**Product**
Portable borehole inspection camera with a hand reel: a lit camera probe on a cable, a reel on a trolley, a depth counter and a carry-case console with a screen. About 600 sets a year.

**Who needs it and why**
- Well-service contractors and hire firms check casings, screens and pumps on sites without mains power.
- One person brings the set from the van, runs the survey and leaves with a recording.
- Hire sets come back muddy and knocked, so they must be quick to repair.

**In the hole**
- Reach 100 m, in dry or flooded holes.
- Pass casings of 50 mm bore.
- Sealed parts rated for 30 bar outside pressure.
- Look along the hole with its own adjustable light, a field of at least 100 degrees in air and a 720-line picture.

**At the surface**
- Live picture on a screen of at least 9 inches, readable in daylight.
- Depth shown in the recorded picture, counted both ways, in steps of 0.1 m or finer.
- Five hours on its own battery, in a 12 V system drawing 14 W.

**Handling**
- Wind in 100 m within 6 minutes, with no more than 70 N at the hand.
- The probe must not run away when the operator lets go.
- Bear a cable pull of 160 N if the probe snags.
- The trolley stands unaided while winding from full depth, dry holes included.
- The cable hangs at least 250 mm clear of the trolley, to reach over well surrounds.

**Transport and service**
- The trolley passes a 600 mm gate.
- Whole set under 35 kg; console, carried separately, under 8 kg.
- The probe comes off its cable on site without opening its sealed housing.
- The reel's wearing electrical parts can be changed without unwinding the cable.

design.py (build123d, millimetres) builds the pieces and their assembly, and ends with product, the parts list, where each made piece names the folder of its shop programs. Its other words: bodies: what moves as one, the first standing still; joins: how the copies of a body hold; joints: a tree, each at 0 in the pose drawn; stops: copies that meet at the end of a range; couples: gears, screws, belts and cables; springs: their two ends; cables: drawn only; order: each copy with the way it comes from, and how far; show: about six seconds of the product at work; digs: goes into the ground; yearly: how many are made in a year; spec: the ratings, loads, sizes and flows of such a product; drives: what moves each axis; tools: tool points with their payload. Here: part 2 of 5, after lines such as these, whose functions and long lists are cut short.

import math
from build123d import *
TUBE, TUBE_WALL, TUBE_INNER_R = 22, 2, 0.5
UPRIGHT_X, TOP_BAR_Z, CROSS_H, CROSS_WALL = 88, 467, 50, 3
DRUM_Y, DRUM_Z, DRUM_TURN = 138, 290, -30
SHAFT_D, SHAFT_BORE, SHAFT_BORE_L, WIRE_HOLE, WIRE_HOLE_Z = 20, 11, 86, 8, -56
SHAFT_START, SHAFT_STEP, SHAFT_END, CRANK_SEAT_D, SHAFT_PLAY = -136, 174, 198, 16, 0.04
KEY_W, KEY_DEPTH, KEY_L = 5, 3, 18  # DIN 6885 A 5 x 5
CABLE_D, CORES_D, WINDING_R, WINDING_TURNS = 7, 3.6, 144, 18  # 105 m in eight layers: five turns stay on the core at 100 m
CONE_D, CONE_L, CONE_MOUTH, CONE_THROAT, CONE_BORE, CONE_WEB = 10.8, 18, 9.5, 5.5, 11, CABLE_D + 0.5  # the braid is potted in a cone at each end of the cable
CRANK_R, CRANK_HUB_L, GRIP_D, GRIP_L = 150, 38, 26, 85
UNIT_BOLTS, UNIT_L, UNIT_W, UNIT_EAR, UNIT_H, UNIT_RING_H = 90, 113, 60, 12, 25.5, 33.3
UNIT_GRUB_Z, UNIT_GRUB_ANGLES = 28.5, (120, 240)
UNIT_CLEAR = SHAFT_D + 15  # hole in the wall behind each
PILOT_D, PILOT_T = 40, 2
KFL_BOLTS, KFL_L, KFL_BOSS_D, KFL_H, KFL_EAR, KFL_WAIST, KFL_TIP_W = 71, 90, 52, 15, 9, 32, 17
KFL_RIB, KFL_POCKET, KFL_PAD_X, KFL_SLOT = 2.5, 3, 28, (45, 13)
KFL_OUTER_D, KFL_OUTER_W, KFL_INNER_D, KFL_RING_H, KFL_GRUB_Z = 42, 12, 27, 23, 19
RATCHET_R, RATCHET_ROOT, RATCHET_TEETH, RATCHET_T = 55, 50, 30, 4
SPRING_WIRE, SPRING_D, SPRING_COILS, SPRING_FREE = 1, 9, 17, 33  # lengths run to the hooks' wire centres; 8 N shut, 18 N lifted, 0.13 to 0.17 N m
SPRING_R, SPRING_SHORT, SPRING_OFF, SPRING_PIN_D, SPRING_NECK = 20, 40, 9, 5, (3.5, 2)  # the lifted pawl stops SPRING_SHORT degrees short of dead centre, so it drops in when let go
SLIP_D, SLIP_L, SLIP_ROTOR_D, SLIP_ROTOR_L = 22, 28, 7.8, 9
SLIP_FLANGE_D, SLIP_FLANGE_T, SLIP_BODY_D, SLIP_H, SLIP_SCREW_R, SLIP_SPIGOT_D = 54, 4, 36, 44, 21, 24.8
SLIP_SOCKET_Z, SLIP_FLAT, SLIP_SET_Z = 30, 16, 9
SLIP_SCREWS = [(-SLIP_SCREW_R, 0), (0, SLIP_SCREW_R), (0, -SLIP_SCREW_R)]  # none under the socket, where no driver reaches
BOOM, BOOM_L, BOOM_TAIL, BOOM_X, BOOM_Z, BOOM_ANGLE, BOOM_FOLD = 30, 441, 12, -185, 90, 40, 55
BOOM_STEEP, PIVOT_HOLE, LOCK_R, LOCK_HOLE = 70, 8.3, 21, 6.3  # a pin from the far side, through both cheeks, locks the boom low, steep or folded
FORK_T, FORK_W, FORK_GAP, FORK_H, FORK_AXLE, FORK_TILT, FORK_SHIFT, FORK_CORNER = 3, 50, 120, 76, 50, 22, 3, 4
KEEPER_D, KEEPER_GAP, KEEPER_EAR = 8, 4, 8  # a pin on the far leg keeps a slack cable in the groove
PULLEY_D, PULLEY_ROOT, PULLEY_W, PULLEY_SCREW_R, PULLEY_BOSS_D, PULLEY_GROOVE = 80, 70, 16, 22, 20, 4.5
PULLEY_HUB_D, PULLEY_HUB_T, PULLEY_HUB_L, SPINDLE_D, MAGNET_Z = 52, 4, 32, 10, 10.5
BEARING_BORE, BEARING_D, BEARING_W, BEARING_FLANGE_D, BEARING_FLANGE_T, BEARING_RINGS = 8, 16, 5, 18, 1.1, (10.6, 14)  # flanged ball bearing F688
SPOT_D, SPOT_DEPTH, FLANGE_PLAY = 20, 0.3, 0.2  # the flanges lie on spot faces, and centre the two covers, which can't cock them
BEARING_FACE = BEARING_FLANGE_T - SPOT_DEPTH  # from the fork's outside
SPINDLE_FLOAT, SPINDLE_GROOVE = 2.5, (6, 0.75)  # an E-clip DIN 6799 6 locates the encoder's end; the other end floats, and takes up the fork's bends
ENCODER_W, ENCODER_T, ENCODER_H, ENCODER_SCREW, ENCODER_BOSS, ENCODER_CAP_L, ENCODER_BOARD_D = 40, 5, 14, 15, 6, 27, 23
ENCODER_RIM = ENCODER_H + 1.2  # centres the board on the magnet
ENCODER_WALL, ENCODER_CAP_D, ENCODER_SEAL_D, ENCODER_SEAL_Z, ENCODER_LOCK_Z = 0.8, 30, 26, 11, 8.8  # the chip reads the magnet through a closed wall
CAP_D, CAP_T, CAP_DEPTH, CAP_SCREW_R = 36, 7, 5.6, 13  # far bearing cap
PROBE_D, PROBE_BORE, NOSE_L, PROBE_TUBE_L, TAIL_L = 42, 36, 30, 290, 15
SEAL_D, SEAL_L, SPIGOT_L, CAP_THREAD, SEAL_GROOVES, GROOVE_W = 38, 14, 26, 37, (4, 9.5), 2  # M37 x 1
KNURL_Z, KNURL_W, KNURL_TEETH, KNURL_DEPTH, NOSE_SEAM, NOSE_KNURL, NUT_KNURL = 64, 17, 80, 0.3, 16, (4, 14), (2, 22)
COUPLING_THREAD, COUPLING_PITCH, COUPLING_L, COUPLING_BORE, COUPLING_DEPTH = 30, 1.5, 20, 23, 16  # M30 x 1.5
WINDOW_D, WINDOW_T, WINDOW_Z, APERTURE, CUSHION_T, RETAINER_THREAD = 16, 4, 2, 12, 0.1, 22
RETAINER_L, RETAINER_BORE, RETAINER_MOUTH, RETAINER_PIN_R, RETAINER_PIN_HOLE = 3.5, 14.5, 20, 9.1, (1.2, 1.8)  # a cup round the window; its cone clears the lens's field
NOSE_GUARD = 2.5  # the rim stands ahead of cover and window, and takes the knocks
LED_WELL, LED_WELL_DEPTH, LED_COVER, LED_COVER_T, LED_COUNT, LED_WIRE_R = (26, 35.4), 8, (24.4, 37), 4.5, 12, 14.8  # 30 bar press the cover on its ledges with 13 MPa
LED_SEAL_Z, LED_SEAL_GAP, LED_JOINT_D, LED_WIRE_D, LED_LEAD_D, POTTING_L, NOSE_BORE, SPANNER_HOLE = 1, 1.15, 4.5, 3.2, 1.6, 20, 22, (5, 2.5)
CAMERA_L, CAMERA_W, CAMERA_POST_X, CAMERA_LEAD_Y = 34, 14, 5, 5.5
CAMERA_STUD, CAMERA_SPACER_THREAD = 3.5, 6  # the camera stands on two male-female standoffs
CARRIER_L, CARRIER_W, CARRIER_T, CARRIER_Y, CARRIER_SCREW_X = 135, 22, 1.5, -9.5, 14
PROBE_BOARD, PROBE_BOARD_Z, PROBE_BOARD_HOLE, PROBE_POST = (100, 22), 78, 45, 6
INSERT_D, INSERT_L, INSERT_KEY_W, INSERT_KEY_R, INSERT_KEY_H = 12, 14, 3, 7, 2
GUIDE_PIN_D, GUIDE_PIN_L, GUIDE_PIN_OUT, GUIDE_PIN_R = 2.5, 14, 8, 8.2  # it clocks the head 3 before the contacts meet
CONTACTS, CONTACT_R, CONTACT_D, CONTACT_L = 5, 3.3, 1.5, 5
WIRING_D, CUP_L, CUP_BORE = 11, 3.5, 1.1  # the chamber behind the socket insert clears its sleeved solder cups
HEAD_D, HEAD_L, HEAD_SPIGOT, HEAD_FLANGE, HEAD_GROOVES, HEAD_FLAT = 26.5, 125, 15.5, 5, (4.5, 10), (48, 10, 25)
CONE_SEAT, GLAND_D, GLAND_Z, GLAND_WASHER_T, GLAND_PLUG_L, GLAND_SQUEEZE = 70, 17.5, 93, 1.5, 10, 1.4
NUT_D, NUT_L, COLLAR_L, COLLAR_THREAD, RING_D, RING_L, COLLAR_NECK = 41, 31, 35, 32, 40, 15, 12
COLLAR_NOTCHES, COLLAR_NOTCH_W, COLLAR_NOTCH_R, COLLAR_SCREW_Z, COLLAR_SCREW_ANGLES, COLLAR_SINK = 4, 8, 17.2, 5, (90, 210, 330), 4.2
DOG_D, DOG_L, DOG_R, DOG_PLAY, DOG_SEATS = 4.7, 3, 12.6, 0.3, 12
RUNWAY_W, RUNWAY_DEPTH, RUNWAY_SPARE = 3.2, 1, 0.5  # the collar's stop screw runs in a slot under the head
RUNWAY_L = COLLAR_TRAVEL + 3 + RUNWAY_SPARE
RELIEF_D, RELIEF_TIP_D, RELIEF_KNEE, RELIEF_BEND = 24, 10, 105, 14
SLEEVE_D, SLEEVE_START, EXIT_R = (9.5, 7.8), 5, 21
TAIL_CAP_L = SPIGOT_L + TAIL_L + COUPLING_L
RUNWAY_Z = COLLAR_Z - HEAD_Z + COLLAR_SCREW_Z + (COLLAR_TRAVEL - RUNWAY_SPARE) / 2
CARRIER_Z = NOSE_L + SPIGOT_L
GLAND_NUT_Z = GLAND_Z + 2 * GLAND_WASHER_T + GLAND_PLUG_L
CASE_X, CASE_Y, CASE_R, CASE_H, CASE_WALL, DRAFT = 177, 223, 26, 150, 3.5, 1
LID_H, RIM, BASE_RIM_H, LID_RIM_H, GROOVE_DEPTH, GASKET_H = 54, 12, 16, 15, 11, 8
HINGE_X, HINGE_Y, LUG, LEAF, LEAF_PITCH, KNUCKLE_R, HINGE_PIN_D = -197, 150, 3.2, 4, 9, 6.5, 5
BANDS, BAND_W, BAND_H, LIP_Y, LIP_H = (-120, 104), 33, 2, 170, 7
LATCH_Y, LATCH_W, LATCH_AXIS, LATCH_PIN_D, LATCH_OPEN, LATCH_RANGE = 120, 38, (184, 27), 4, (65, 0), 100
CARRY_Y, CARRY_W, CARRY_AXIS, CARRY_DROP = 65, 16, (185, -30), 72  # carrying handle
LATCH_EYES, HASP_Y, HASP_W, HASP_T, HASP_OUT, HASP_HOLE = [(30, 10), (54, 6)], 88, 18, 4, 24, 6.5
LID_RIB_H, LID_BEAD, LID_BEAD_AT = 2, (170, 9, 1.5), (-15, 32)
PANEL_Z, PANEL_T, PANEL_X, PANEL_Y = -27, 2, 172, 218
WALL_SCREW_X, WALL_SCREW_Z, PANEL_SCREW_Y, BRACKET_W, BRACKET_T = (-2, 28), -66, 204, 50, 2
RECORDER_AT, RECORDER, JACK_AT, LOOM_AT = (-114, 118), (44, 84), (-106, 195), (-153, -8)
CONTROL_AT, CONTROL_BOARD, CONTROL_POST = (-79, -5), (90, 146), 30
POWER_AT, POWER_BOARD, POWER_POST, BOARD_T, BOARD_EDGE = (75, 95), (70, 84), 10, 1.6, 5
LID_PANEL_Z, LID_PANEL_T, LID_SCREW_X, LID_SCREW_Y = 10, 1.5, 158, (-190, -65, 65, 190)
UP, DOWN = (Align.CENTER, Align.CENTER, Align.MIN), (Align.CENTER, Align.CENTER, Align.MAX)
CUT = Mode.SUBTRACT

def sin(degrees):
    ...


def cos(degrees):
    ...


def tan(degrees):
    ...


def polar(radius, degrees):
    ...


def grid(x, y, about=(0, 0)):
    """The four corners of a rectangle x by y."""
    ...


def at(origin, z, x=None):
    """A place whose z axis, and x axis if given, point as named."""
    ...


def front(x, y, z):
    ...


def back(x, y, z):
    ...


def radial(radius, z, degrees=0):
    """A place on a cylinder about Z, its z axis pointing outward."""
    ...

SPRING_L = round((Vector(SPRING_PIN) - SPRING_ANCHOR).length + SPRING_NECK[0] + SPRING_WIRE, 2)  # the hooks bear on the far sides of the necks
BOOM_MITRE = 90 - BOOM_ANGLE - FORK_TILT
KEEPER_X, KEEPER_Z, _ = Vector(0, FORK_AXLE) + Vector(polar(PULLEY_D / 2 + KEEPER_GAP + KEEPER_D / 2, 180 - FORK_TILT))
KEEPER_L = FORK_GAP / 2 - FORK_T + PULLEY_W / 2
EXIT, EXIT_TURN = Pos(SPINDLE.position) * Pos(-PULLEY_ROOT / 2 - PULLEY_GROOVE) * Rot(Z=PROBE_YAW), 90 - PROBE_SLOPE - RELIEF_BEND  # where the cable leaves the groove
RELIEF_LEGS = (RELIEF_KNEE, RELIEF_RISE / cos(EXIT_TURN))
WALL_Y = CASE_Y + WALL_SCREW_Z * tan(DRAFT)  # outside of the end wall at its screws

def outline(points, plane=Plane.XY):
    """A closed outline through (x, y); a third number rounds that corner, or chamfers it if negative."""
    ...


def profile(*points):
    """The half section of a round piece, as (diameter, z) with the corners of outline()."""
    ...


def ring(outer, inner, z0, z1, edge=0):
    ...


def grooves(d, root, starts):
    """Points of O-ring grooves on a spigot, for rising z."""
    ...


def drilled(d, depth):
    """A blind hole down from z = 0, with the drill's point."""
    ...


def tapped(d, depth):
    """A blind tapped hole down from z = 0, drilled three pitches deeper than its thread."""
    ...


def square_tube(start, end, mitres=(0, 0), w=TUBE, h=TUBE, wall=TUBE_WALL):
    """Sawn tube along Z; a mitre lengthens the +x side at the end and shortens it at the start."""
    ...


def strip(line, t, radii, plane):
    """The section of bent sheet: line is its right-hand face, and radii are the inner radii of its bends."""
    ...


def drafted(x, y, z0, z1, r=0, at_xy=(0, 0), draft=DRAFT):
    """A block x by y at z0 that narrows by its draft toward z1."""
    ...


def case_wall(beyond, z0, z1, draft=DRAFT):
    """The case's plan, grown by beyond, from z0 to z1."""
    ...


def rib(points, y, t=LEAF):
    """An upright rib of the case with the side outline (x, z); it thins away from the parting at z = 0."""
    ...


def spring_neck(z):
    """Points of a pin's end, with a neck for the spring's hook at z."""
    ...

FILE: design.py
def make_spring_pin():
    with BuildPart() as pin:
        revolve(profile((0, 0), (SPRING_PIN_D, 0, -0.3), *spring_neck(RATCHET_T + SPRING_OFF)), Axis.Z)
    return pin.part


def make_pawl_spring():
    """It pulls the pawl toward the teeth over the whole lift."""
    hook = (SPRING_D - SPRING_WIRE) / 2
    with BuildPart() as spring:
        revolve(ring(SPRING_D, SPRING_D - 2 * SPRING_WIRE, 1.5 * hook, SPRING_L - 1.5 * hook), Axis.Z)
        with Locations(front(0, 0, hook), front(0, 0, SPRING_L - hook)):
            Torus(hook, SPRING_WIRE / 2)
        Box(2 * SPRING_D, 2 * SPRING_D, SPRING_L, align=UP, mode=Mode.INTERSECT)
    return spring.part


def make_shaft_pilot():
    """Centres the shaft on the slip ring while the bearing is bolted up"""
    spigot, bore = UNIT_CLEAR - 0.1, SHAFT_D + 0.2
    with BuildPart() as pilot:
        revolve(profile((bore, -CROSS_WALL, -0.5), (spigot, -CROSS_WALL, -0.5), (spigot, 0), (PILOT_D, 0), (PILOT_D, PILOT_T), (bore, PILOT_T, -0.5)), Axis.Z)
    return pilot.part


def make_bearing_housing():
    ear = (UNIT_L - UNIT_BOLTS) / 2
    with BuildPart() as housing:
        with BuildSketch():
            Circle(UNIT_W / 2)
            with GridLocations(UNIT_BOLTS, 0, 2, 1):
                Circle(ear)
            make_hull()
        extrude(amount=UNIT_EAR)
        with BuildSketch(Plane.XY.offset(UNIT_EAR)):  # sunk between its rim and its ears
            add(outline([(-UNIT_BOLTS / 2, -ear + 3), (0, -UNIT_W / 2 + 1), (UNIT_BOLTS / 2, -ear + 3), (UNIT_BOLTS / 2, ear - 3), (0, UNIT_W / 2 - 1), (-UNIT_BOLTS / 2, ear - 3)]))
            with GridLocations(UNIT_BOLTS, 0, 2, 1):
                Circle(ear - 1, mode=CUT)
        extrude(amount=-2, mode=CUT)
        revolve(profile((0, 0), (UNIT_W - 3, 0), (UNIT_W - 5, UNIT_H, 2), (0, UNIT_H)), Axis.Z)
        Hole(23.5)
        with GridLocations(UNIT_BOLTS, 0, 2, 1):
            Hole(6)
    return housing.part


def make_bearing_outer():
    with BuildPart() as outer:
        revolve(profile((28.3, 6.5), (47, 6.5), (47, 23.5), (40, 23.5), (40, 22.3), (28.3, 22.3), (28.3, 18.1), (36.1, 18.1), (36.1, 11.9), (28.3, 11.9)), Axis.Z)
    return outer.part


def make_bearing_inner():
    with BuildPart() as inner:
        revolve(profile((SHAFT_D, 2.3, -0.5), (28.2, 2.3), (28.2, 12), (36, 12), (36, 18), (28.2, 18), (28.2, UNIT_RING_H, -0.5), (SHAFT_D, UNIT_RING_H, -0.5)), Axis.Z)
        with Locations(*[radial(0, UNIT_GRUB_Z, a) for a in UNIT_GRUB_ANGLES]):
            Cylinder(3, 15, align=UP, mode=CUT)
    return inner.part


def make_crank_bearing_housing():
    """A round boss with two waisted, blunt ears, each sunk between its ribs."""
    waist, tip = math.sqrt(KFL_BOSS_D**2 - KFL_WAIST**2) / 2, KFL_L / 2
    taper = (KFL_WAIST - KFL_TIP_W) / 2 / (tip - 1 - waist)
    root, pad = KFL_WAIST / 2 + taper * waist, KFL_WAIST / 2 - taper * (KFL_PAD_X - waist) - KFL_RIB
    with BuildPart() as housing:
        with BuildSketch() as plan:
            Circle(KFL_BOSS_D / 2)
            add(outline([(0, root), (1 - tip, KFL_TIP_W / 2, 3), (-tip, 0, 20), (1 - tip, -KFL_TIP_W / 2, 3), (0, -root), (tip - 1, -KFL_TIP_W / 2, 3), (tip, 0, 20), (tip - 1, KFL_TIP_W / 2, 3)]))
            fillet([plan.vertices().sort_by_distance((*xy, 0))[0] for xy in grid(2 * waist, KFL_WAIST)], 8)
        extrude(amount=KFL_EAR)
        with BuildSketch(Plane.XY.offset(KFL_EAR)):
            add(outline([(0, root - KFL_RIB), (-KFL_PAD_X, pad, 1), (-KFL_PAD_X, -pad, 1), (0, KFL_RIB - root), (KFL_PAD_X, -pad, 1), (KFL_PAD_X, pad, 1)]))
        extrude(amount=-KFL_POCKET, mode=CUT)
        revolve(profile((0, 0), (KFL_BOSS_D - 2, 0), (KFL_BOSS_D - 4, KFL_H, 1), (0, KFL_H)), Axis.Z)
        Hole(KFL_OUTER_D / 2)
        with BuildSketch(Plane.XY.offset(KFL_H)):  # loading slots for the insert
            Circle(KFL_SLOT[0] / 2)
            Rectangle(KFL_L, KFL_SLOT[1], rotation=-40, mode=Mode.INTERSECT)
        extrude(amount=-KFL_H / 2, mode=CUT)
        with GridLocations(KFL_BOLTS, 0, 2, 1):
            Hole(4.5)
    return housing.part


def make_crank_bearing_outer():
    """With its balls and its sunk seals."""
    seal, low = KFL_INNER_D + 0.1, KFL_H - 1 - KFL_OUTER_W
    with BuildPart() as outer:
        revolve(profile((seal, low), (KFL_OUTER_D, low), (KFL_OUTER_D, KFL_H - 1), (38, KFL_H - 1), (38, KFL_H - 2), (seal, KFL_H - 2), (seal, low + 8.1), (33.1, low + 8.1), (33.1, low + 3.9), (seal, low + 3.9)), Axis.Z)
    return outer.part


def make_crank_bearing_inner():
    low = KFL_H - 1 - KFL_OUTER_W
    with BuildPart() as inner:
        revolve(profile((SHAFT_D, low, -0.5), (KFL_INNER_D, low), (KFL_INNER_D, low + 4), (33, low + 4), (33, low + 8), (KFL_INNER_D, low + 8), (KFL_INNER_D, KFL_RING_H, -0.5), (SHAFT_D, KFL_RING_H, -0.5)), Axis.Z)
        with Locations(*[radial(0, KFL_GRUB_Z, a) for a in UNIT_GRUB_ANGLES]):
            Cylinder(2.5, KFL_INNER_D, align=UP, mode=CUT)
    return inner.part


def make_crank():
    seat = SHAFT_END - SHAFT_STEP + 0.5
    with BuildPart() as crank:
        with BuildSketch(Plane.XY.offset(CRANK_HUB_L - 22)):
            Circle(19)
            with Locations((CRANK_R, 0)):
                Circle(15)
            Polygon((0, -19), (CRANK_R, -15), (CRANK_R, 15), (0, 19), align=None)
        extrude(amount=20)
        fillet(crank.faces().sort_by(Axis.Z)[-1].edges(), 3)
        extrude(outline([(25, -11, 3), (CRANK_R - 20, -8, 3), (CRANK_R - 20, 8, 3), (25, 11, 3)], Plane.XY.offset(CRANK_HUB_L - 2)), amount=1.5, dir=(0, 0, -1), mode=CUT)
        revolve(profile((0, 0), (36, 0), (40, CRANK_HUB_L - 22), (40, CRANK_HUB_L, 3), (0, CRANK_HUB_L)), Axis.Z)
        Hole(CRANK_SEAT_D / 2)
        Box(CRANK_SEAT_D / 2 + KEY_W - KEY_DEPTH + 0.3, KEY_W, seat, align=(Align.MIN, Align.CENTER, Align.MIN), mode=CUT)
        with Locations((0, 0, seat)):
            Cylinder(12, CRANK_HUB_L, align=UP, mode=CUT)
    return crank.part


def make_crank_spindle():
    with BuildPart() as spindle:
        revolve(profile((0, 0), (16, 0), (16, 2), (10, 2), (10, GRIP_L - 3), (14, GRIP_L - 3), (14, GRIP_L + 1, 1), (0, GRIP_L + 1)), Axis.Z)
        with BuildSketch(Plane.XY.offset(GRIP_L + 1)):
            RegularPolygon(3, 6, major_radius=False)
        extrude(amount=-3, mode=CUT)
    return spindle.part


def make_crank_grip():
    with BuildPart() as grip:
        revolve(profile((10.2, 2.3), (GRIP_D - 5, 2.3, 1), (GRIP_D, GRIP_L + 2, 4), (15, GRIP_L + 2), (15, GRIP_L - 3.3), (10.2, GRIP_L - 3.3)), Axis.Z)
    return grip.part


def make_crank_cap():
    with BuildPart() as cap:
        revolve(profile((0, -1.5), (21, -1.5), (21, -5), (24.02, -5), (24.02, -0.5), (0, 0)), Axis.Z)
    return cap.part


SLIP_SEAT = SLIP_L - (DRUM_Y + SHAFT_START - 0.5) - TUBE / 2  # the capsule's end, from the housing's face


def make_slip_ring_housing():
    with BuildPart() as housing:
        revolve(profile((SLIP_D + 0.1, -3, -0.4), (SLIP_SPIGOT_D, -3, -0.4), (SLIP_SPIGOT_D, 0), (SLIP_FLANGE_D, 0), (SLIP_FLANGE_D, SLIP_FLANGE_T, -0.5), (SLIP_BODY_D, SLIP_FLANGE_T),
                        (SLIP_BODY_D, SLIP_H, -1), (0, SLIP_H), (0, SLIP_H - 4), (20, SLIP_H - 4), (20, SLIP_SEAT), (SLIP_D + 0.1, SLIP_SEAT)), Axis.Z)
        with Locations((SLIP_FLAT, 0, SLIP_SOCKET_Z - 10)):
            Box(10, SLIP_BODY_D, SLIP_H, align=(Align.MIN, Align.CENTER, Align.MIN), mode=CUT)
        with Locations(radial(0, SLIP_SOCKET_Z)):  # M12 x 1 for the GX12 socket
            Cylinder(6, SLIP_BODY_D, align=UP, mode=CUT)
        with Locations(radial(0, SLIP_SET_Z, -45)):  # M3, holds the capsule
            Cylinder(1.5, SLIP_BODY_D, align=UP, mode=CUT)
        with Locations(*SLIP_SCREWS):
            Hole(1.7)
    return housing.part


def make_slip_stator():
    with BuildPart() as stator:
        revolve(profile((0, -SLIP_L), (SLIP_D, -SLIP_L, -0.5), (SLIP_D, 0, -0.5), (8.1, 0), (8.1, -3), (14.1, -3), (14.1, -SLIP_L + 3), (0, -SLIP_L + 3)), Axis.Z)
    return stator.part


def make_slip_rotor():
    with BuildPart() as rotor:
        revolve(profile((0, -SLIP_L + 3.2), (14, -SLIP_L + 3.2), (14, -3.2), (SLIP_ROTOR_D, -3.2), (SLIP_ROTOR_D, SLIP_ROTOR_L, -0.5), (0, SLIP_ROTOR_L)), Axis.Z)
    return rotor.part


def make_rotor_sleeve():
    """Turns the rotor, and gives where the shaft runs off the capsule's axis"""
    with BuildPart() as sleeve:
        revolve(ring(SHAFT_BORE + 0.2, SLIP_ROTOR_D - 0.2, 0, SLIP_ROTOR_L - 1), Axis.Z)
    return sleeve.part


# Boom and counting pulley
def make_boom():
    with BuildPart() as boom:
        add(square_tube(-BOOM_TAIL, BOOM_L, (0, -BOOM_MITRE), BOOM, BOOM))
        with Locations(back(0, 0, 0)):
            Hole(PIVOT_HOLE / 2)
        with Locations(back(0, 0, LOCK_R)):  # for the lock pin
            Hole(LOCK_HOLE / 2)
    return boom.part


FORK_SEATS = [front(0, -FORK_GAP / 2, FORK_AXLE), back(0, FORK_GAP / 2, FORK_AXLE)]


def make_fork():
    """Both bearing seats, H7, are reamed in line and spot-faced after bending and welding."""
    half = FORK_GAP / 2
    with BuildPart() as fork:
        extrude(strip([(-half, FORK_H), (-half, 0), (half, 0), (half, FORK_H)], FORK_T, [FORK_T, FORK_T], Plane.YZ), amount=FORK_W / 2, both=True)
        with BuildSketch(Plane.XZ.offset(-half)):  # ear for the keeper
            add(outline([(0, FORK_H), (KEEPER_X - KEEPER_EAR, FORK_H), (KEEPER_X - KEEPER_EAR, KEEPER_Z - KEEPER_EAR, KEEPER_EAR - 1), (-FORK_W / 2, FORK_AXLE), (0, FORK_AXLE)]))
            with Locations((KEEPER_X, KEEPER_Z)):
                Circle(2.75, mode=CUT)
        extrude(amount=FORK_T)
        fillet(fork.edges().filter_by(Axis.Y).group_by(Axis.Z)[-1], FORK_CORNER)
        with Locations(*FORK_SEATS):
            CounterBoreHole(BEARING_D / 2, SPOT_D / 2, SPOT_DEPTH, depth=2 * FORK_T)
        with BuildSketch(Plane.XZ):  # M3 for the encoder housing
            with Locations(*grid(2 * ENCODER_SCREW, 2 * ENCODER_SCREW, (0, FORK_AXLE))):
                Circle(1.5)
        extrude(amount=half, mode=CUT)
        with BuildSketch(Plane.XZ):  # M3 for the bearing cap
            with Locations((0, FORK_AXLE)), PolarLocations(CAP_SCREW_R, 4):
                Circle(1.5)
        extrude(amount=-half, mode=CUT)
    return fork.part


def make_cable_keeper():
    """Stands across the groove where the cable leaves it, and is unscrewed to lay the cable in"""
    with BuildPart() as keeper:
        revolve(ring(KEEPER_D, 0, 0, KEEPER_L, -0.5), Axis.Z)
        with Locations(Rot(X=180)):
            add(tapped(5, 11), mode=CUT)
    return keeper.part


def make_pulley():
    half = PULLEY_W / 2
    with BuildPart() as pulley:
        revolve(profile((PULLEY_BOSS_D, -half, -0.5), (PULLEY_D, -half, -0.5), (PULLEY_D, half, -0.5), (PULLEY_D - 12, half), (PULLEY_D - 18, half - 2), (PULLEY_BOSS_D, half - 2, -0.5)), Axis.Z)
        with BuildSketch(Plane.XZ):
            with Locations((PULLEY_ROOT / 2 + 10, 0)):
                SlotOverall(20, 2 * PULLEY_GROOVE)
        revolve(axis=Axis.Z, mode=CUT)
        with PolarLocations(PULLEY_SCREW_R, 4, start_angle=45):
            Hole(1.7)
    return pulley.part


def make_pulley_hub():
    boss = PULLEY_BOSS_D - 0.04
    with BuildPart() as hub:
        revolve(profile((SPINDLE_D, 0, -0.5), (PULLEY_HUB_D, 0, -0.5), (PULLEY_HUB_D, PULLEY_HUB_T), (boss, PULLEY_HUB_T), (boss, PULLEY_HUB_L, -0.5), (SPINDLE_D, PULLEY_HUB_L, -0.5)), Axis.Z)
        with PolarLocations(PULLEY_SCREW_R, 4, start_angle=45):  # M3
            Hole(1.5)
        with Locations(radial(0, PULLEY_HUB_L - 6, 90)):  # M4 set screw
            Cylinder(2, PULLEY_BOSS_D, align=UP, mode=CUT)
    return hub.part


def make_spindle():
    """Origin between the fork's legs; the magnet is at +z."""
    d, journal, face, end = SPINDLE_D - 0.03, BEARING_BORE - 0.01, FORK_GAP / 2 + BEARING_FACE, FORK_GAP / 2 + MAGNET_Z
    step, (root, width), groove = face - BEARING_W, SPINDLE_GROOVE, face + 0.05
    with BuildPart() as spindle:
        revolve(profile((0, -face - SPINDLE_FLOAT), (journal, -face - SPINDLE_FLOAT, -0.4), (journal, SPINDLE_FLOAT - step), (d, SPINDLE_FLOAT - step), (d, step), (journal, step),
                        (journal, groove), (root, groove), (root, groove + width), (journal, groove + width), (journal, end, -0.3), (6.1, end), (6.1, end - 3), (0, end - 3)), Axis.Z)
    return spindle.part


def make_pulley_bearing_inner():
    return make_disc(BEARING_RINGS[0], BEARING_BORE, BEARING_W)


def make_pulley_bearing_outer():
    """With its balls and its sunk seals; the flange is at +z."""
    seal, bore, flange = BEARING_RINGS[0] + 0.1, BEARING_RINGS[1], BEARING_W - BEARING_FLANGE_T
    with BuildPart() as outer:
        revolve(profile((seal, 0.3), (bore, 0.3), (bore, 0), (BEARING_D, 0, -0.2), (BEARING_D, flange), (BEARING_FLANGE_D, flange), (BEARING_FLANGE_D, BEARING_W), (bore, BEARING_W),
                        (bore, BEARING_W - 0.3), (seal, BEARING_W - 0.3)), Axis.Z)
    return outer.part


COVER_RECESS = BEARING_FACE + FLANGE_PLAY
COVER_SEAT = [(BEARING_RINGS[1], COVER_RECESS), (BEARING_FLANGE_D + FLANGE_PLAY, COVER_RECESS), (BEARING_FLANGE_D + FLANGE_PLAY, 0, -0.2)]  # takes the flange of an F688 bearing
ENCODER_LOCKS = [radial(ENCODER_SEAL_D / 2, ENCODER_LOCK_Z, a) for a in (0, 180)]  # screws that hold the cap


def make_encoder_housing():
    land, wall = ENCODER_SEAL_D - 0.06, MAGNET_Z + 0.5
    with BuildPart() as housing:
        revolve(profile(*COVER_SEAT, (52, 0), (52, ENCODER_T), (32, ENCODER_T), (32, ENCODER_BOSS, -0.5), (land, ENCODER_BOSS), *grooves(land, ENCODER_SEAL_D - 2.4, [ENCODER_SEAL_Z]),
                        (land, ENCODER_RIM, -0.6), (ENCODER_BOARD_D + 0.2, ENCODER_RIM), (ENCODER_BOARD_D + 0.2, ENCODER_H), (20, ENCODER_H),
                        (20, wall + ENCODER_WALL), (0, wall + ENCODER_WALL), (0, wall), (13, wall), (13, 3), (BEARING_RINGS[1], 3)), Axis.Z)
        Box(ENCODER_W, ENCODER_W, 2 * ENCODER_RIM, mode=Mode.INTERSECT)
        with Locations(*grid(2 * ENCODER_SCREW, 2 * ENCODER_SCREW)):
            Hole(1.7)
        with Locations(*ENCODER_LOCKS):
            add(tapped(2, 4), mode=CUT)
    return housing.part


def make_encoder_cap():
    """It takes its socket first, and is then pushed on over an O-ring without turning."""
    shoulder = ENCODER_H + BOARD_T + 0.1 - ENCODER_BOSS
    with BuildPart() as cap:
        revolve(profile((ENCODER_SEAL_D, 0, -0.5), (ENCODER_CAP_D, 0), (ENCODER_CAP_D, ENCODER_CAP_L, 2), (12, ENCODER_CAP_L), (12, ENCODER_CAP_L - 4), (20, ENCODER_CAP_L - 4), (20, shoulder),
                        (ENCODER_SEAL_D, shoulder)), Axis.Z)  # M12 x 1 for the GX12 socket
        with Locations(radial(0, ENCODER_LOCK_Z - ENCODER_BOSS)):
            Hole(1.1)
    return cap.part


def make_encoder_board():
    with BuildPart() as board:
        Cylinder(ENCODER_BOARD_D / 2, BOARD_T, align=UP)
    return board.part

def make_bearing_cap():
    with BuildPart() as cap:
        revolve(profile(*COVER_SEAT, (CAP_D, 0), (CAP_D, CAP_T, -1), (0, CAP_T), (0, CAP_DEPTH), (BEARING_RINGS[1], CAP_DEPTH)), Axis.Z)
        with PolarLocations(CAP_SCREW_R, 4):
            Hole(1.7)
    return cap.part


# Probe
SEAL_LAND, SEAL_ROOT = SEAL_D - 0.06, SEAL_D - 2.4
WINDOW_SEAT = WINDOW_Z + WINDOW_T + CUSHION_T
NOSE_PIN_HOLES, TAIL_PIN_HOLES = ([radial(PROBE_D / 2, z, a) for a in (0, 180)] for z in (NOSE_L - 7, SPIGOT_L + 5))  # for a pin spanner
CARRIER_HOLES = [Pos(s * CARRIER_SCREW_X, 0, CARRIER_Z) for s in (-1, 1)]


def knurl(d, z0, z1):
    """The grooves of a straight knurl on a diameter d."""
    with BuildPart(mode=Mode.PRIVATE) as teeth:
        with BuildSketch(Plane.XY.offset(z0)):
            with PolarLocations(d / 2, KNURL_TEETH, start_angle=180 / KNURL_TEETH):
                RegularPolygon(KNURL_DEPTH, 4)
        extrude(amount=z1 - z0)
    return teeth.part


def make_pressure_tube():
    end = [(PROBE_BORE, 29), (CAP_THREAD + 0.4, 29), (CAP_THREAD + 0.4, 27), (CAP_THREAD, 27), (CAP_THREAD, SEAL_L + 0.5), (SEAL_D, SEAL_L + 0.5), (SEAL_D, 1.5), (SEAL_D + 1, 0), (PROBE_D, 0, -0.3)]
    with BuildPart() as tube:
        revolve(profile(*end, *[(d, PROBE_TUBE_L - z, *edge) for d, z, *edge in end[::-1]]), Axis.Z)
        add([knurl(PROBE_D, z - KNURL_W / 2, z + KNURL_W / 2) for z in (KNURL_Z, PROBE_TUBE_L - KNURL_Z)], mode=CUT)
    return tube.part


def make_nose_cap():
    land, end = NOSE_L + SEAL_L, NOSE_L + SPIGOT_L
    seam = [(PROBE_D, NOSE_SEAM), (PROBE_D - 0.8, NOSE_SEAM), (PROBE_D - 0.8, NOSE_SEAM + 0.8), (PROBE_D, NOSE_SEAM + 0.8)]  # the knurled front ring is one with the cap
    with BuildPart() as nose:
        revolve(profile((RETAINER_THREAD, 0), (LED_COVER[1], 0), (LED_COVER[1], -NOSE_GUARD, -0.4), (PROBE_D, -NOSE_GUARD, 1), *seam, (PROBE_D, NOSE_L, -0.3),
                        (SEAL_LAND, NOSE_L), *grooves(SEAL_LAND, SEAL_ROOT, [NOSE_L + z for z in SEAL_GROOVES]),
                        (SEAL_LAND, land), (SEAL_ROOT, land), (SEAL_ROOT, land + 2), (CAP_THREAD, land + 2), (CAP_THREAD, end, -0.7), (NOSE_BORE, end, -0.5), (NOSE_BORE, 15), (15, 15), (15, WINDOW_SEAT + 2),
                        (APERTURE, WINDOW_SEAT + 2), (APERTURE, WINDOW_SEAT), (WINDOW_D + 0.2, WINDOW_SEAT), (WINDOW_D + 0.2, RETAINER_L + GROOVE_W), (WINDOW_D + 2.4, RETAINER_L + GROOVE_W), (WINDOW_D + 2.4, RETAINER_L + 0.3),
                        (RETAINER_THREAD + 0.3, RETAINER_L + 0.3), (RETAINER_THREAD + 0.3, RETAINER_L - 1), (RETAINER_THREAD, RETAINER_L - 1)), Axis.Z)
        add(knurl(PROBE_D, *NOSE_KNURL), mode=CUT)
        revolve(ring(LED_WELL[1], LED_WELL[0], 0, LED_WELL_DEPTH), Axis.Z, mode=CUT)
        revolve(profile((LED_COVER[0] - 0.6, 0), (LED_COVER[1], 0), (LED_COVER[1], LED_COVER_T), (LED_COVER[0], LED_COVER_T), (LED_COVER[0], 0.3)), Axis.Z, mode=CUT)
        with Locations((0, LED_WIRE_R, LED_WELL_DEPTH)):  # way for the LED leads
            Cylinder(LED_WIRE_D / 2, end, align=UP, mode=CUT)
        with Locations((0, sum(LED_WELL) / 4, LED_WELL_DEPTH)):  # room for their joints
            Cylinder(LED_JOINT_D / 2, 2, align=UP, mode=CUT)
        with Locations(*NOSE_PIN_HOLES):
            add(drilled(*SPANNER_HOLE), mode=CUT)
        with Locations(*CARRIER_HOLES):
            add(tapped(3, 6), mode=CUT)
    return nose.part


def make_window_retainer():
    d, depth = RETAINER_PIN_HOLE
    with BuildPart() as retainer:
        revolve(profile((RETAINER_MOUTH, 0), (RETAINER_THREAD, 0, -0.4), (RETAINER_THREAD, RETAINER_L, -0.5), (WINDOW_D + 0.2, RETAINER_L), (WINDOW_D + 0.2, WINDOW_Z),
                        (RETAINER_BORE, WINDOW_Z), (RETAINER_BORE, WINDOW_Z - 0.5)), Axis.Z)  # M22 x 0.75
        with PolarLocations(RETAINER_PIN_R, 2):  # for a pin spanner
            Cylinder(d / 2, depth, align=UP, mode=CUT)
    return retainer.part


def make_disc(outer, inner, thickness):
    with BuildPart() as disc:
        revolve(ring(outer, inner, 0, thickness), Axis.Z)
    return disc.part


def make_window():
    return make_disc(WINDOW_D, 0, WINDOW_T)


def make_window_cushion():
    return make_disc(WINDOW_D, APERTURE, CUSHION_T)


def make_led_cover():
    """An O-ring of 1.5 mm cord seals each rim"""
    (inner, outer), z0, z1 = LED_COVER, LED_SEAL_Z, LED_SEAL_Z + GROOVE_W
    with BuildPart() as cover:
        revolve(ring(outer - 0.1, inner + 0.1, 0, LED_COVER_T), Axis.Z)
        revolve(ring(outer, outer - 2 * LED_SEAL_GAP, z0, z1), Axis.Z, mode=CUT)
        revolve(ring(inner + 2 * LED_SEAL_GAP, inner, z0, z1), Axis.Z, mode=CUT)
    return cover.part


def make_lead_potting():
    """Shuts the LED well off from the camera"""
    return make_disc(LED_WIRE_D, LED_LEAD_D, POTTING_L)


def make_led_board():
    return make_disc(LED_WELL[1] - 0.2, LED_WELL[0] + 0.2, BOARD_T)


def make_camera():
    """Board camera with its M12 lens; z from the probe's nose"""
    with BuildPart() as camera:
        revolve(profile((0, WINDOW_SEAT + 1.5), (9, WINDOW_SEAT + 1.5), (9, WINDOW_SEAT + 0.6), (11.5, WINDOW_SEAT + 0.6), (11.5, 9.5), (14, 9.5), (14, 22), (0, 22)), Axis.Z)
        with Locations((0, 0, 22)):
            Box(CAMERA_W, CAMERA_W, 7.2, align=UP)
        with Locations((0, CAMERA_LEAD_Y - 1, 29)):
            Box(6, 4, 3.5, align=UP)
        with Locations((0, 0, CAMERA_L)), GridLocations(2 * CAMERA_POST_X, 0, 2, 1):
            Cylinder(2, 5, align=DOWN)
            Cylinder(1, 4.5, align=DOWN, mode=CUT)
    return camera.part


def make_camera_spacer():
    """Origin on the camera's post"""
    length = CARRIER_Z - CAMERA_L
    with BuildPart() as spacer:
        revolve(profile((0, -CAMERA_STUD), (2, -CAMERA_STUD, -0.2), (2, 0), (4, 0), (4, length), (2, length), (2, length - CAMERA_SPACER_THREAD), (0, length - CAMERA_SPACER_THREAD)), Axis.Z)
    return spacer.part


def make_lens():
    with BuildPart() as lens:
        revolve(profile((0, 0), (9, 0), (9, -0.3), (5, -0.9), (0, -1.1)), Axis.Z)
    return lens.part


def make_carrier():
    """Chassis on the nose cap, so that camera, light and board turn as one when the nose is screwed in"""
    with BuildPart() as carrier:
        extrude(strip([(CARRIER_Y, CARRIER_L), (CARRIER_Y, 0), (CARRIER_W / 2, 0)], CARRIER_T, [CARRIER_T], Plane.YZ), amount=CARRIER_W / 2, both=True)
        fillet(carrier.edges().filter_by(Axis.Z).group_by(Axis.Y)[-1], 3)
        with BuildSketch():
            SlotOverall(PROBE_BORE - 1, 8)
        extrude(amount=CARRIER_T)
        with Locations((0, CAMERA_LEAD_Y)):
            Hole(3)
        for x, d in ((CAMERA_POST_X, 2.4), (CARRIER_SCREW_X, 3.4)):
            with GridLocations(2 * x, 0, 2, 1):
                Hole(d / 2)
        with Locations(*[at((0, CARRIER_Y, PROBE_BOARD_Z + s * PROBE_BOARD_HOLE), (0, 1, 0)) for s in (-1, 1)]):
            Cylinder(2.1, 10, mode=CUT)
    return carrier.part


def make_probe_board():
    with BuildPart() as board:
        with BuildSketch():
            RectangleRounded(*PROBE_BOARD, 2)
            with GridLocations(2 * PROBE_BOARD_HOLE, 0, 2, 1):
                Circle(1.6, mode=CUT)
        extrude(amount=BOARD_T)
    return board.part


def make_block(x, y, z, radius):
    with BuildPart() as block:
        Box(x, y, z, align=UP)
        fillet(block.edges(), radius)
    return block.part


TAIL_FLOOR = TAIL_CAP_L - COUPLING_DEPTH
GUIDE_HOLE_L = GUIDE_PIN_L - GUIDE_PIN_OUT + 0.7


def insert_key(z, play=0):
    """The rib that clocks a contact insert, opposite the guide pin, from z upward"""
    with BuildPart(mode=Mode.PRIVATE) as key:
        with BuildSketch(Plane.XY.offset(z)):
            with Locations((0, -(INSERT_KEY_R + INSERT_D / 2 - 1) / 2)):
                SlotCenterToCenter(INSERT_KEY_R - INSERT_D / 2 + 1, INSERT_KEY_W - play, rotation=90)
        extrude(amount=INSERT_KEY_H)
    return key.part


def solder_cups(back):
    """The contacts' tails on the back of an insert"""
    with BuildPart(mode=Mode.PRIVATE) as cups:
        with BuildSketch(Plane.XY.offset(back)):
            with PolarLocations(CONTACT_R, CONTACTS, start_angle=90):
                Circle(CONTACT_D / 2)
                Circle(CUP_BORE / 2, mode=CUT)
        extrude(amount=math.copysign(CUP_L, back))
    return cups.part


def make_tail_cap():
    land, shoulder = SPIGOT_L - SEAL_L, SPIGOT_L + TAIL_L
    with BuildPart() as tail:
        revolve(profile((WIRING_D, 0, -1), (CAP_THREAD, 0, -0.7), (CAP_THREAD, land - 2), (SEAL_ROOT, land - 2), (SEAL_ROOT, land), (SEAL_LAND, land),
                        *grooves(SEAL_LAND, SEAL_ROOT, [SPIGOT_L - z - GROOVE_W for z in SEAL_GROOVES[::-1]]), (SEAL_LAND, SPIGOT_L), (PROBE_D, SPIGOT_L, -0.3), (PROBE_D, shoulder, 3),
                        (27.6, shoulder), (27.6, shoulder + 3), (COUPLING_THREAD, shoulder + 3), (COUPLING_THREAD, TAIL_CAP_L, -1), (COUPLING_BORE + 1, TAIL_CAP_L), (COUPLING_BORE, TAIL_CAP_L - 1.5),
                        (COUPLING_BORE, TAIL_FLOOR), (INSERT_D + 0.1, TAIL_FLOOR), (INSERT_D + 0.1, TAIL_FLOOR - INSERT_L), (WIRING_D, TAIL_FLOOR - INSERT_L)), Axis.Z)
        with Locations((0, GUIDE_PIN_R, TAIL_FLOOR)):  # guide pin
            add(drilled(GUIDE_PIN_D - 0.02, GUIDE_HOLE_L), mode=CUT)
        add(insert_key(TAIL_FLOOR - INSERT_KEY_H), mode=CUT)
        with Locations(*TAIL_PIN_HOLES):
            add(drilled(*SPANNER_HOLE), mode=CUT)
    return tail.part


def make_socket_insert():
    with BuildPart() as insert:
        Cylinder(INSERT_D / 2, INSERT_L, align=DOWN)
        add([insert_key(-INSERT_KEY_H, 0.1), solder_cups(-INSERT_L)])
        with PolarLocations(CONTACT_R, CONTACTS, start_angle=90):
            CounterSinkHole(CONTACT_D / 2 + 0.02, CONTACT_D / 2 + 0.4, CONTACT_L + 2)
    return insert.part


def make_pin_insert():
    with BuildPart() as insert:
        Cylinder(INSERT_D / 2, INSERT_L, align=UP)
        add([insert_key(0, 0.1), solder_cups(INSERT_L)])
        with PolarLocations(CONTACT_R, CONTACTS, start_angle=90):
            Cylinder(CONTACT_D / 2, CONTACT_L, align=DOWN)
        chamfer(insert.edges().group_by(Axis.Z)[0], 0.4)
    return insert.part


def make_cable_head():
    land, flange = COUPLING_BORE - 0.06, HEAD_SPIGOT + HEAD_FLANGE
    with BuildPart() as head:
        revolve(profile((INSERT_D + 0.1, 0), (land, 0, -0.5), *grooves(land, COUPLING_BORE - 2.4, HEAD_GROOVES), (land, HEAD_SPIGOT), (28.2, HEAD_SPIGOT), (28.2, flange), (HEAD_D, flange),
                        (HEAD_D, HEAD_L, -0.5), (20, HEAD_L), (20, HEAD_L - 15), (20.4, HEAD_L - 15), (20.4, HEAD_L - 18), (GLAND_D, HEAD_L - 18), (GLAND_D, GLAND_Z), (CONE_WEB, GLAND_Z),
                        (CONE_WEB, CONE_SEAT), (CONE_BORE, CONE_SEAT), (CONE_BORE, INSERT_L), (INSERT_D + 0.1, INSERT_L)), Axis.Z)  # M20 x 1.5 for the gland nut
        with Locations((0, 0, HEAD_FLAT[0])), PolarLocations(HEAD_FLAT[2] / 2, 2):
            Box(5, HEAD_D, HEAD_FLAT[1], align=(Align.MIN, Align.CENTER, Align.MIN), mode=CUT)
        with BuildSketch(Plane(radial(HEAD_D / 2, RUNWAY_Z, COLLAR_SCREW_ANGLES[0]))):
            SlotOverall(RUNWAY_L, RUNWAY_W)
        extrude(amount=-RUNWAY_DEPTH, mode=CUT)
        with Locations(at((0, GUIDE_PIN_R, 0), (0, 0, -1))):
            add(drilled(GUIDE_PIN_D + 0.2, GUIDE_PIN_OUT), mode=CUT)
        add(insert_key(0), mode=CUT)
    return head.part


def make_coupling_nut():
    with BuildPart() as nut:
        revolve(profile((COUPLING_THREAD, 0), (NUT_D, 0, -1), (NUT_D, NUT_L - 8), (32, NUT_L), (HEAD_D + 0.2, NUT_L), (HEAD_D + 0.2, 21), (COUPLING_THREAD + 0.4, 21), (COUPLING_THREAD + 0.4, 17),
                        (COUPLING_THREAD, 17)), Axis.Z)
        add(knurl(NUT_D, *NUT_KNURL), mode=CUT)
        with Locations((0, 0, NUT_L)), PolarLocations(DOG_R, DOG_SEATS):  # seats for the collar's dog
            Cylinder((DOG_D + DOG_PLAY) / 2, DOG_L + DOG_PLAY, align=DOWN, mode=CUT)
    return nut.part


def make_collar():
    with BuildPart() as collar:
        revolve(profile((HEAD_D + 0.1, 0), (COLLAR_THREAD + 1, 0, -0.5), (COLLAR_THREAD + 1, COLLAR_NECK - 2), (RING_D - 1, COLLAR_NECK - 2), (RING_D - 1, COLLAR_NECK), (29.8, COLLAR_NECK),
                        (29.8, COLLAR_NECK + 2.5), (COLLAR_THREAD, COLLAR_NECK + 2.5), (COLLAR_THREAD, COLLAR_L, -1), (HEAD_D + 0.1, COLLAR_L, -0.3)), Axis.Z)  # M32 x 1.5
        with PolarLocations(COLLAR_NOTCH_R, COLLAR_NOTCHES, start_angle=45):
            Box(5, COLLAR_NOTCH_W, COLLAR_L, align=(Align.MIN, Align.CENTER, Align.MIN), mode=CUT)
        with BuildSketch():  # dog
            with Locations(polar(DOG_R, COLLAR_SCREW_ANGLES[0])):
                Circle(DOG_D / 2)
            Circle((HEAD_D + 0.1) / 2, mode=CUT)
        extrude(amount=-DOG_L)
        with Locations(*[radial((COLLAR_THREAD + 1) / 2, COLLAR_SCREW_Z, a) for a in COLLAR_SCREW_ANGLES]):  # M3
            CounterSinkHole(1.5, COLLAR_SINK / 2, depth=5, counter_sink_angle=90)
    return collar.part


def make_collar_ring():
    with BuildPart() as nut:
        revolve(ring(RING_D, COLLAR_THREAD, 0, RING_L, -1), Axis.Z)
    return nut.part


CONE_INSIDE = [(CONE_THROAT, CONE_L), (CONE_THROAT, CONE_L - 3), (CONE_MOUTH, 0)]


def make_anchor_cone():
    """The cable pulls it onto a metal shoulder"""
    with BuildPart() as cone:
        revolve(profile((CONE_D, 0), (CONE_D, CONE_L, -0.3), *CONE_INSIDE), Axis.Z)
    return cone.part


def make_anchor_resin():
    """Poured round the cores and the splayed aramid braid"""
    with BuildPart() as resin:
        revolve(profile((CORES_D, 0), (CORES_D, CONE_L), *CONE_INSIDE), Axis.Z)
    return resin.part


def make_gland_washer():
    return make_disc(GLAND_D - 0.3, CABLE_D + 1, GLAND_WASHER_T)


def make_gland_plug():
    """At its free size: squeezed endwise, it fills the bore and grips the jacket"""
    return make_disc(GLAND_D - 0.5, CABLE_D + 0.3, GLAND_PLUG_L + GLAND_SQUEEZE)


GLAND_NUT_L = HEAD_L - GLAND_NUT_Z + 24


def make_gland_nut():
    """Squeezes the plug and carries the strain relief"""
    neck = HEAD_L - GLAND_NUT_Z
    with BuildPart() as nut:
        revolve(profile((CABLE_D + 0.5, 0), (GLAND_D - 0.3, 0, -0.5), (GLAND_D - 0.3, 5), (20, 6.2), (20, neck, -1), (16, neck), (16, GLAND_NUT_L, -1), (CABLE_D + 0.5, GLAND_NUT_L, -0.5)), Axis.Z)
        with Locations((0, 0, neck + 2)), PolarLocations(7, 2):  # 14 across flats
            Box(5, 20, 10, align=(Align.MIN, Align.CENTER, Align.MIN), mode=CUT)
    return nut.part


def relief_section(s):
    """The plane across the strain relief, s from its thick end."""
    knee, bent = Vector(0, 0, RELIEF_LEGS[0]), Vector(sin(RELIEF_BEND), 0, cos(RELIEF_BEND))
    turn = RELIEF_BEND * min(max((s - RELIEF_LEGS[0]) / 40 + 0.5, 0), 1)
    centre = Vector(0, 0, s) if s < RELIEF_LEGS[0] else knee + bent * (s - RELIEF_LEGS[0])
    return Plane(centre, x_dir=(0, 1, 0), z_dir=(sin(turn), 0, cos(turn)))


def make_strain_relief():
    length, wraps = sum(RELIEF_LEGS), 36
    with BuildPart() as relief:
        for k in range(wraps + 1):
            taper = max(k / wraps - 0.3, 0) / 0.7
            with BuildSketch(relief_section(length * k / wraps)):
                Circle((RELIEF_D + (RELIEF_TIP_D - RELIEF_D) * taper - 1.6 * (k % 2) * (1 - taper)) / 2)
        loft(ruled=True)
        for s in (0, RELIEF_LEGS[0] - 20, RELIEF_LEGS[0], RELIEF_LEGS[0] + 20, length):
            with BuildSketch(relief_section(s)):
                Circle(CABLE_D / 2 + 0.3)
        loft(ruled=True, mode=CUT)
        Cylinder(8, 24, align=UP, mode=CUT)
    return relief.part


def sleeve_section(turn):
    """The plane across the cable, so many degrees round its bend from the strain relief's tip."""
    return Plane((EXIT_R * (1 - cos(turn)), 0, EXIT_R * sin(turn)), x_dir=(0, 1, 0), z_dir=(sin(turn), 0, cos(turn)))


def make_cable_sleeve():
    """Shrunk on the cable, whose bend it follows."""
    foot, top = SLEEVE_D
    with BuildPart() as sleeve:
        for share in (0, 0.25, 0.5, 0.75, 1):
            with BuildSketch(sleeve_section(share * (EXIT_TURN - SLEEVE_START))):
                Circle((top + (foot - top) * (1 - share) ** 2) / 2)
        loft()
        with BuildSketch(sleeve_section(-5)):
            Circle(CABLE_D / 2)
        revolve(axis=Axis((EXIT_R, 0, 0), (0, 1, 0)), revolution_arc=EXIT_TURN + 5, mode=CUT)
    return sleeve.part


# Console
BASE_LEAVES = [s * HINGE_Y + k * LEAF_PITCH for s in (-1, 1) for k in range(-2, 3)]
LID_LEAVES = [s * HINGE_Y + (k + 0.5) * LEAF_PITCH for s in (-1, 1) for k in range(-2, 2)]
LATCH_RIBS = [s * LATCH_Y + k * (LATCH_W + LUG + 0.6) / 2 for s in (-1, 1) for k in (-1, 1)]
CARRY_RIBS = [s * CARRY_Y + k * (CARRY_W + LUG + 0.6) / 2 for s in (-1, 1) for k in (-1, 1)]
LATCH_FACE = [(-6, 7), (-5, 13, 5), (32, 22, 60), (72, 17, 40), (98, 24)]
TIGHT = 0.1  # knurled pins in the plastic
HINGE_PIN_L, LATCH_PIN_L, CARRY_PIN_L = 4 * LEAF_PITCH + LEAF, LATCH_W + 7, CARRY_W + 6


def tub(depth, inset):
    """A case half as a solid, from the parting to z = depth, less inset all round."""
    way = math.copysign(1, depth)
    with BuildPart(mode=Mode.PRIVATE) as body:
        add(case_wall(-inset, 0, depth - way * inset))
        fillet(body.faces().sort_by(Axis.Z)[-1 if way > 0 else 0].edges(), 13 - inset)
    return body.part


def wall_place(x, side):
    """On the outside of an end wall, square to it."""
    return at((x, side * WALL_Y, WALL_SCREW_Z), (0, side * cos(DRAFT), -sin(DRAFT)))


def hasp(z):
    """The two padlock eyes of a case half, from z upward."""
    with BuildPart(mode=Mode.PRIVATE) as eyes:
        with BuildSketch(Plane.XY.offset(z)):
            with Locations((CASE_X + HASP_OUT, 0)), GridLocations(0, 2 * HASP_Y, 1, 2):
                RectangleRounded(HASP_OUT - RIM + 3, HASP_W, 3, align=(Align.MAX, Align.CENTER))
                with Locations((-6, 0)):
                    Circle(HASP_HOLE / 2, mode=CUT)
        extrude(amount=HASP_T)
    return eyes.part


HINGE_HOLES = [back(HINGE_X, s * HINGE_Y, 0) for s in (-1, 1)]
CARRY_HOLES = [back(CARRY_AXIS[0], s * CARRY_Y, CARRY_AXIS[1]) for s in (-1, 1)]
LATCH_HOLES = [back(LATCH_AXIS[0], s * LATCH_Y, LATCH_AXIS[1]) for s in (-1, 1)]
WALL_HOLES = [wall_place(x, s) for s in (-1, 1) for x in WALL_SCREW_X]


def make_case_base():
    back, front, knuckle = -CASE_X + 3, CASE_X - 3, HINGE_X - KNUCKLE_R
    with BuildPart() as base:
        add(case_wall(RIM, 0, -BASE_RIM_H))
        add(case_wall(RIM - 3, -BASE_RIM_H, -2.4), mode=CUT)
        add(tub(-CASE_H, 0))
        for x in BANDS:
            add(drafted(BAND_W, 2 * (CASE_Y + BAND_H), -1, 11 - CASE_H, at_xy=(x, 0)))
        for side in (-1, 1):  # keepers for a shoulder strap
            add(drafted(BAND_W + 16, 8, -1, -82, at_xy=(BANDS[1], side * (CASE_Y - 0.8))))
            add(drafted(3, 7, -1, -67, at_xy=(BANDS[1] + 7, side * (CASE_Y + 3)), draft=0.6))
            add(drafted(12, 6, -64, -67, at_xy=(BANDS[1] + 2, side * (CASE_Y + 2.5))))
        for k, y in enumerate(BASE_LEAVES):  # hinge leaves; the outer ones are feet, and stop the lid
            top = [(back, -1), (-CASE_X - RIM + 1, -1), (HINGE_X + KNUCKLE_R, -1), (HINGE_X + KNUCKLE_R - 0.2, KNUCKLE_R, 6), (knuckle + 0.2, KNUCKLE_R, 6), (knuckle, 0)]
            foot = [(HINGE_X - 20, 0), (HINGE_X - 19.8, -5), (HINGE_X - 10, -24), (HINGE_X - 7, -124, 8), (back + 2, -138)]
            add(rib(top + (foot if k % 5 in (0, 4) else [(knuckle + 0.2, -6, 5), (back, -26)]), y))
        for y in LATCH_RIBS:
            add(rib([(front, 0), (CASE_X + 21, 0), (CASE_X + 19, -45), (CASE_X + 16, -80, 25), (front - 1, -104)], y, LUG))
        for y in CARRY_RIBS:
            add(rib([(front, -1), (CASE_X + 15, -1), (CASE_X + 14.2, CARRY_AXIS[1] - 7, 5), (front, CARRY_AXIS[1] - 12)], y, LUG))
        with BuildPart(mode=CUT):
            add(tub(-CASE_H, CASE_WALL))
            for x in BANDS:  # the bands and keepers are hollow, for an even wall
                add(drafted(BAND_W - 2 * CASE_WALL, 2 * (CASE_Y + BAND_H - CASE_WALL), 0, 15 - CASE_H, at_xy=(x, 0)))
            add(drafted(BAND_W + 9, 2 * CASE_Y - 1, 0, -78, at_xy=(BANDS[1], 0)))
            for x, y in grid(2 * CASE_X - 16, 140) + grid(2 * CASE_X - 16, 320):  # ribs that carry the panel
                add(drafted(18, 4, -CASE_H, PANEL_Z - PANEL_T, at_xy=(x, y), draft=0.55), mode=CUT)
        add(drafted(2, 2 * LIP_Y, 0, LIP_H, at_xy=(CASE_X - 2, 0)))
        with BuildPart():  # tongue that presses the gasket
            add(case_wall(5.6, 0, GROOVE_DEPTH - GASKET_H + 2.4))
            add(case_wall(3, GROOVE_DEPTH - GASKET_H + 2.4, 0), mode=CUT)
        add(hasp(-HASP_T))
        for places, d, length in ((HINGE_HOLES, HINGE_PIN_D - TIGHT, HINGE_PIN_L + 4), (CARRY_HOLES, LATCH_PIN_D - TIGHT, CARRY_PIN_L + 4), (WALL_HOLES, 4.5, 12)):
            with Locations(*places):
                Cylinder(d / 2, length, mode=CUT)
    return base.part


def make_case_lid():
    back, front, knuckle, panel = -CASE_X + 3, CASE_X - 3, HINGE_X - KNUCKLE_R, LID_PANEL_Z + LID_PANEL_T
    band = [(-CASE_Y - 4.5, LID_RIM_H - 1), (CASE_Y + 4.5, LID_RIM_H - 1), (CASE_Y + 4, LID_H + LID_RIB_H, 10), (-CASE_Y - 4, LID_H + LID_RIB_H, 10)]
    with BuildPart() as lid:
        add(case_wall(RIM, 0, LID_RIM_H))
        add(case_wall(RIM - CASE_WALL, 0, GROOVE_DEPTH), mode=CUT)
        add(case_wall(-0.4, GROOVE_DEPTH, 0))  # inner wall of the gasket's groove
        add(tub(LID_H, 0).split(Plane.XY.offset(GROOVE_DEPTH), Keep.TOP))
        for x in BANDS:
            for edge in (-1, 1):  # ribs that run over the top
                extrude(outline(band, Plane.YZ.offset(x + edge * (BAND_W / 2 + 2))), amount=LUG / 2, both=True)
        with BuildSketch(Plane.XZ):  # a long bead on each end wall
            with Locations(LID_BEAD_AT):
                SlotOverall(*LID_BEAD[:2])
        extrude(amount=CASE_Y + LID_BEAD[2] - LID_BEAD_AT[1] * tan(DRAFT), both=True)
        for x in (-70, -8, 54):
            add(drafted(3, 2 * CASE_Y + 5, LID_RIM_H - 1, LID_H - 18, at_xy=(x, 0)))
        for y in LID_LEAVES:
            add(rib([(back, 22), (knuckle + 0.2, 6, 5), (knuckle, 0), (knuckle + 0.2, -KNUCKLE_R, 6), (HINGE_X + KNUCKLE_R - 0.2, -KNUCKLE_R, 6), (HINGE_X + KNUCKLE_R, 0),
                     (-CASE_X - RIM + 2, 0), (-CASE_X - RIM + 2, GROOVE_DEPTH + 1), (back, GROOVE_DEPTH + 1)], y))
        for y in LATCH_RIBS:
            add(rib([(CASE_X + RIM - 2, 0), (CASE_X + 21, 0), (CASE_X + 19, LATCH_AXIS[1] + 6, 12), (front - 3, LID_H - 4), (front - 3, GROOVE_DEPTH + 1), (CASE_X + RIM - 2, GROOVE_DEPTH + 1)], y, LUG))
        add(tub(LID_H, CASE_WALL), mode=CUT)
        add(drafted(8, 2 * LIP_Y + 3, 0, LIP_H + 0.5, at_xy=(CASE_X - 2, 0)), mode=CUT)  # takes the base's lip
        with Locations(*[(s * LID_SCREW_X, y) for s in (-1, 1) for y in LID_SCREW_Y]):  # bosses for the panel
            with Locations((0, 0, panel)):
                Cone(3.6, 4, LID_H - panel - 2, align=UP)
                Cone(2, 1.65, LID_H - panel - CASE_WALL, align=UP, mode=CUT)
        add(hasp(0))
        for places, d, length in ((HINGE_HOLES, HINGE_PIN_D + 0.2, HINGE_PIN_L), (LATCH_HOLES, LATCH_PIN_D - TIGHT, LATCH_PIN_L + 4)):
            with Locations(*places):
                Cylinder(d / 2, length, mode=CUT)
    return lid.part


def make_gasket():
    with BuildPart() as gasket:
        with BuildSketch():
            for beyond, mode in ((RIM - CASE_WALL + 0.2, Mode.ADD), (-0.8, CUT)):
                RectangleRounded(2 * (CASE_X + beyond), 2 * (CASE_Y + beyond), CASE_R + beyond, mode=mode)
        extrude(amount=-GASKET_H)
    return gasket.part


def make_latch():
    """Origin on its pin; x runs to the finger end, z outward. A ramp of 10 degrees leads the hook under the rim; it bears outside the pin's line, so that the gasket holds it shut."""
    rim, hook, wall = CASE_X + RIM - LATCH_AXIS[0], LATCH_AXIS[1] + BASE_RIM_H, 3
    with BuildPart() as latch:
        extrude(outline([*LATCH_FACE, (98.4, 20), (88, 1, 3), (hook + 4, -4, 1), (hook + 0.7, -4), (hook - 0.1, 0.5), (hook - 0.1, rim), (11, rim), (5, -5, 4), (-5.6, -5, 4)], Plane.XZ), amount=LATCH_W / 2, both=True)
        add(drafted(200, LATCH_W, 7, 30) + drafted(200, LATCH_W, 7, -10), mode=Mode.INTERSECT)
        for pocket in ([(-8, -6), (-8, 8), (-3, 10.5), (32, 18.3), (hook - 0.4, 17.5), (hook + 0.1, -6)], [(hook + wall, -6), (hook + wall + 0.5, 17), (72, 14), (100, 21.4), (100, -6)]):
            with BuildPart(mode=CUT):
                extrude(outline(pocket, Plane.XZ), amount=LATCH_W / 2, both=True)
                add(drafted(200, LATCH_W - 2 * wall, -6, 30), mode=Mode.INTERSECT)
        with Locations(back(0, 0, 0)):
            Hole((LATCH_PIN_D - TIGHT) / 2)
        with Locations(*[back(x, 0, z) for x, z in LATCH_EYES]):
            Hole(1.25)
    return latch.part


def make_carrying_handle():
    """Origin between its pins; x runs to the bar, z outward"""
    outer, inner = CARRY_Y + CARRY_W / 2, CARRY_Y - CARRY_W / 2

    def hoop(wall):
        return outline([(wall - 6, wall - outer), (CARRY_DROP - wall, wall - outer, 20 - wall), (CARRY_DROP - wall, outer - wall, 20 - wall), (wall - 6, outer - wall), (wall - 6, inner + wall),
                        (CARRY_DROP - 20 + wall, inner + wall, 8 + wall), (CARRY_DROP - 20 + wall, -inner - wall, 8 + wall), (wall - 6, -inner - wall)], Plane.XY.offset(-5))

    with BuildPart() as handle:
        extrude(hoop(0), amount=11, dir=(0, 0, 1), taper=DRAFT)
        extrude(hoop(3), amount=8, dir=(0, 0, 1), taper=DRAFT, mode=CUT)
        with Locations(back(0, 0, 0)):
            Hole(LATCH_PIN_D / 2 + 0.1)
    return handle.part


def make_pin(d, length):
    with BuildPart() as pin:
        revolve(ring(d, 0, 0, length, -0.3), Axis.Z)
    return pin.part


def board_holes(size, about=(0, 0)):
    return grid(size[0] - 2 * BOARD_EDGE, size[1] - 2 * BOARD_EDGE, about)


PANEL_SCREWS = [(x, s * PANEL_SCREW_Y) for s in (-1, 1) for x in WALL_SCREW_X]
RECORDER_SCREWS = [(RECORDER_AT[0], RECORDER_AT[1] + s * (RECORDER[1] / 2 - 4)) for s in (-1, 1)]
BOARD_POSTS = board_holes(CONTROL_BOARD, CONTROL_AT) + board_holes(POWER_BOARD, POWER_AT)
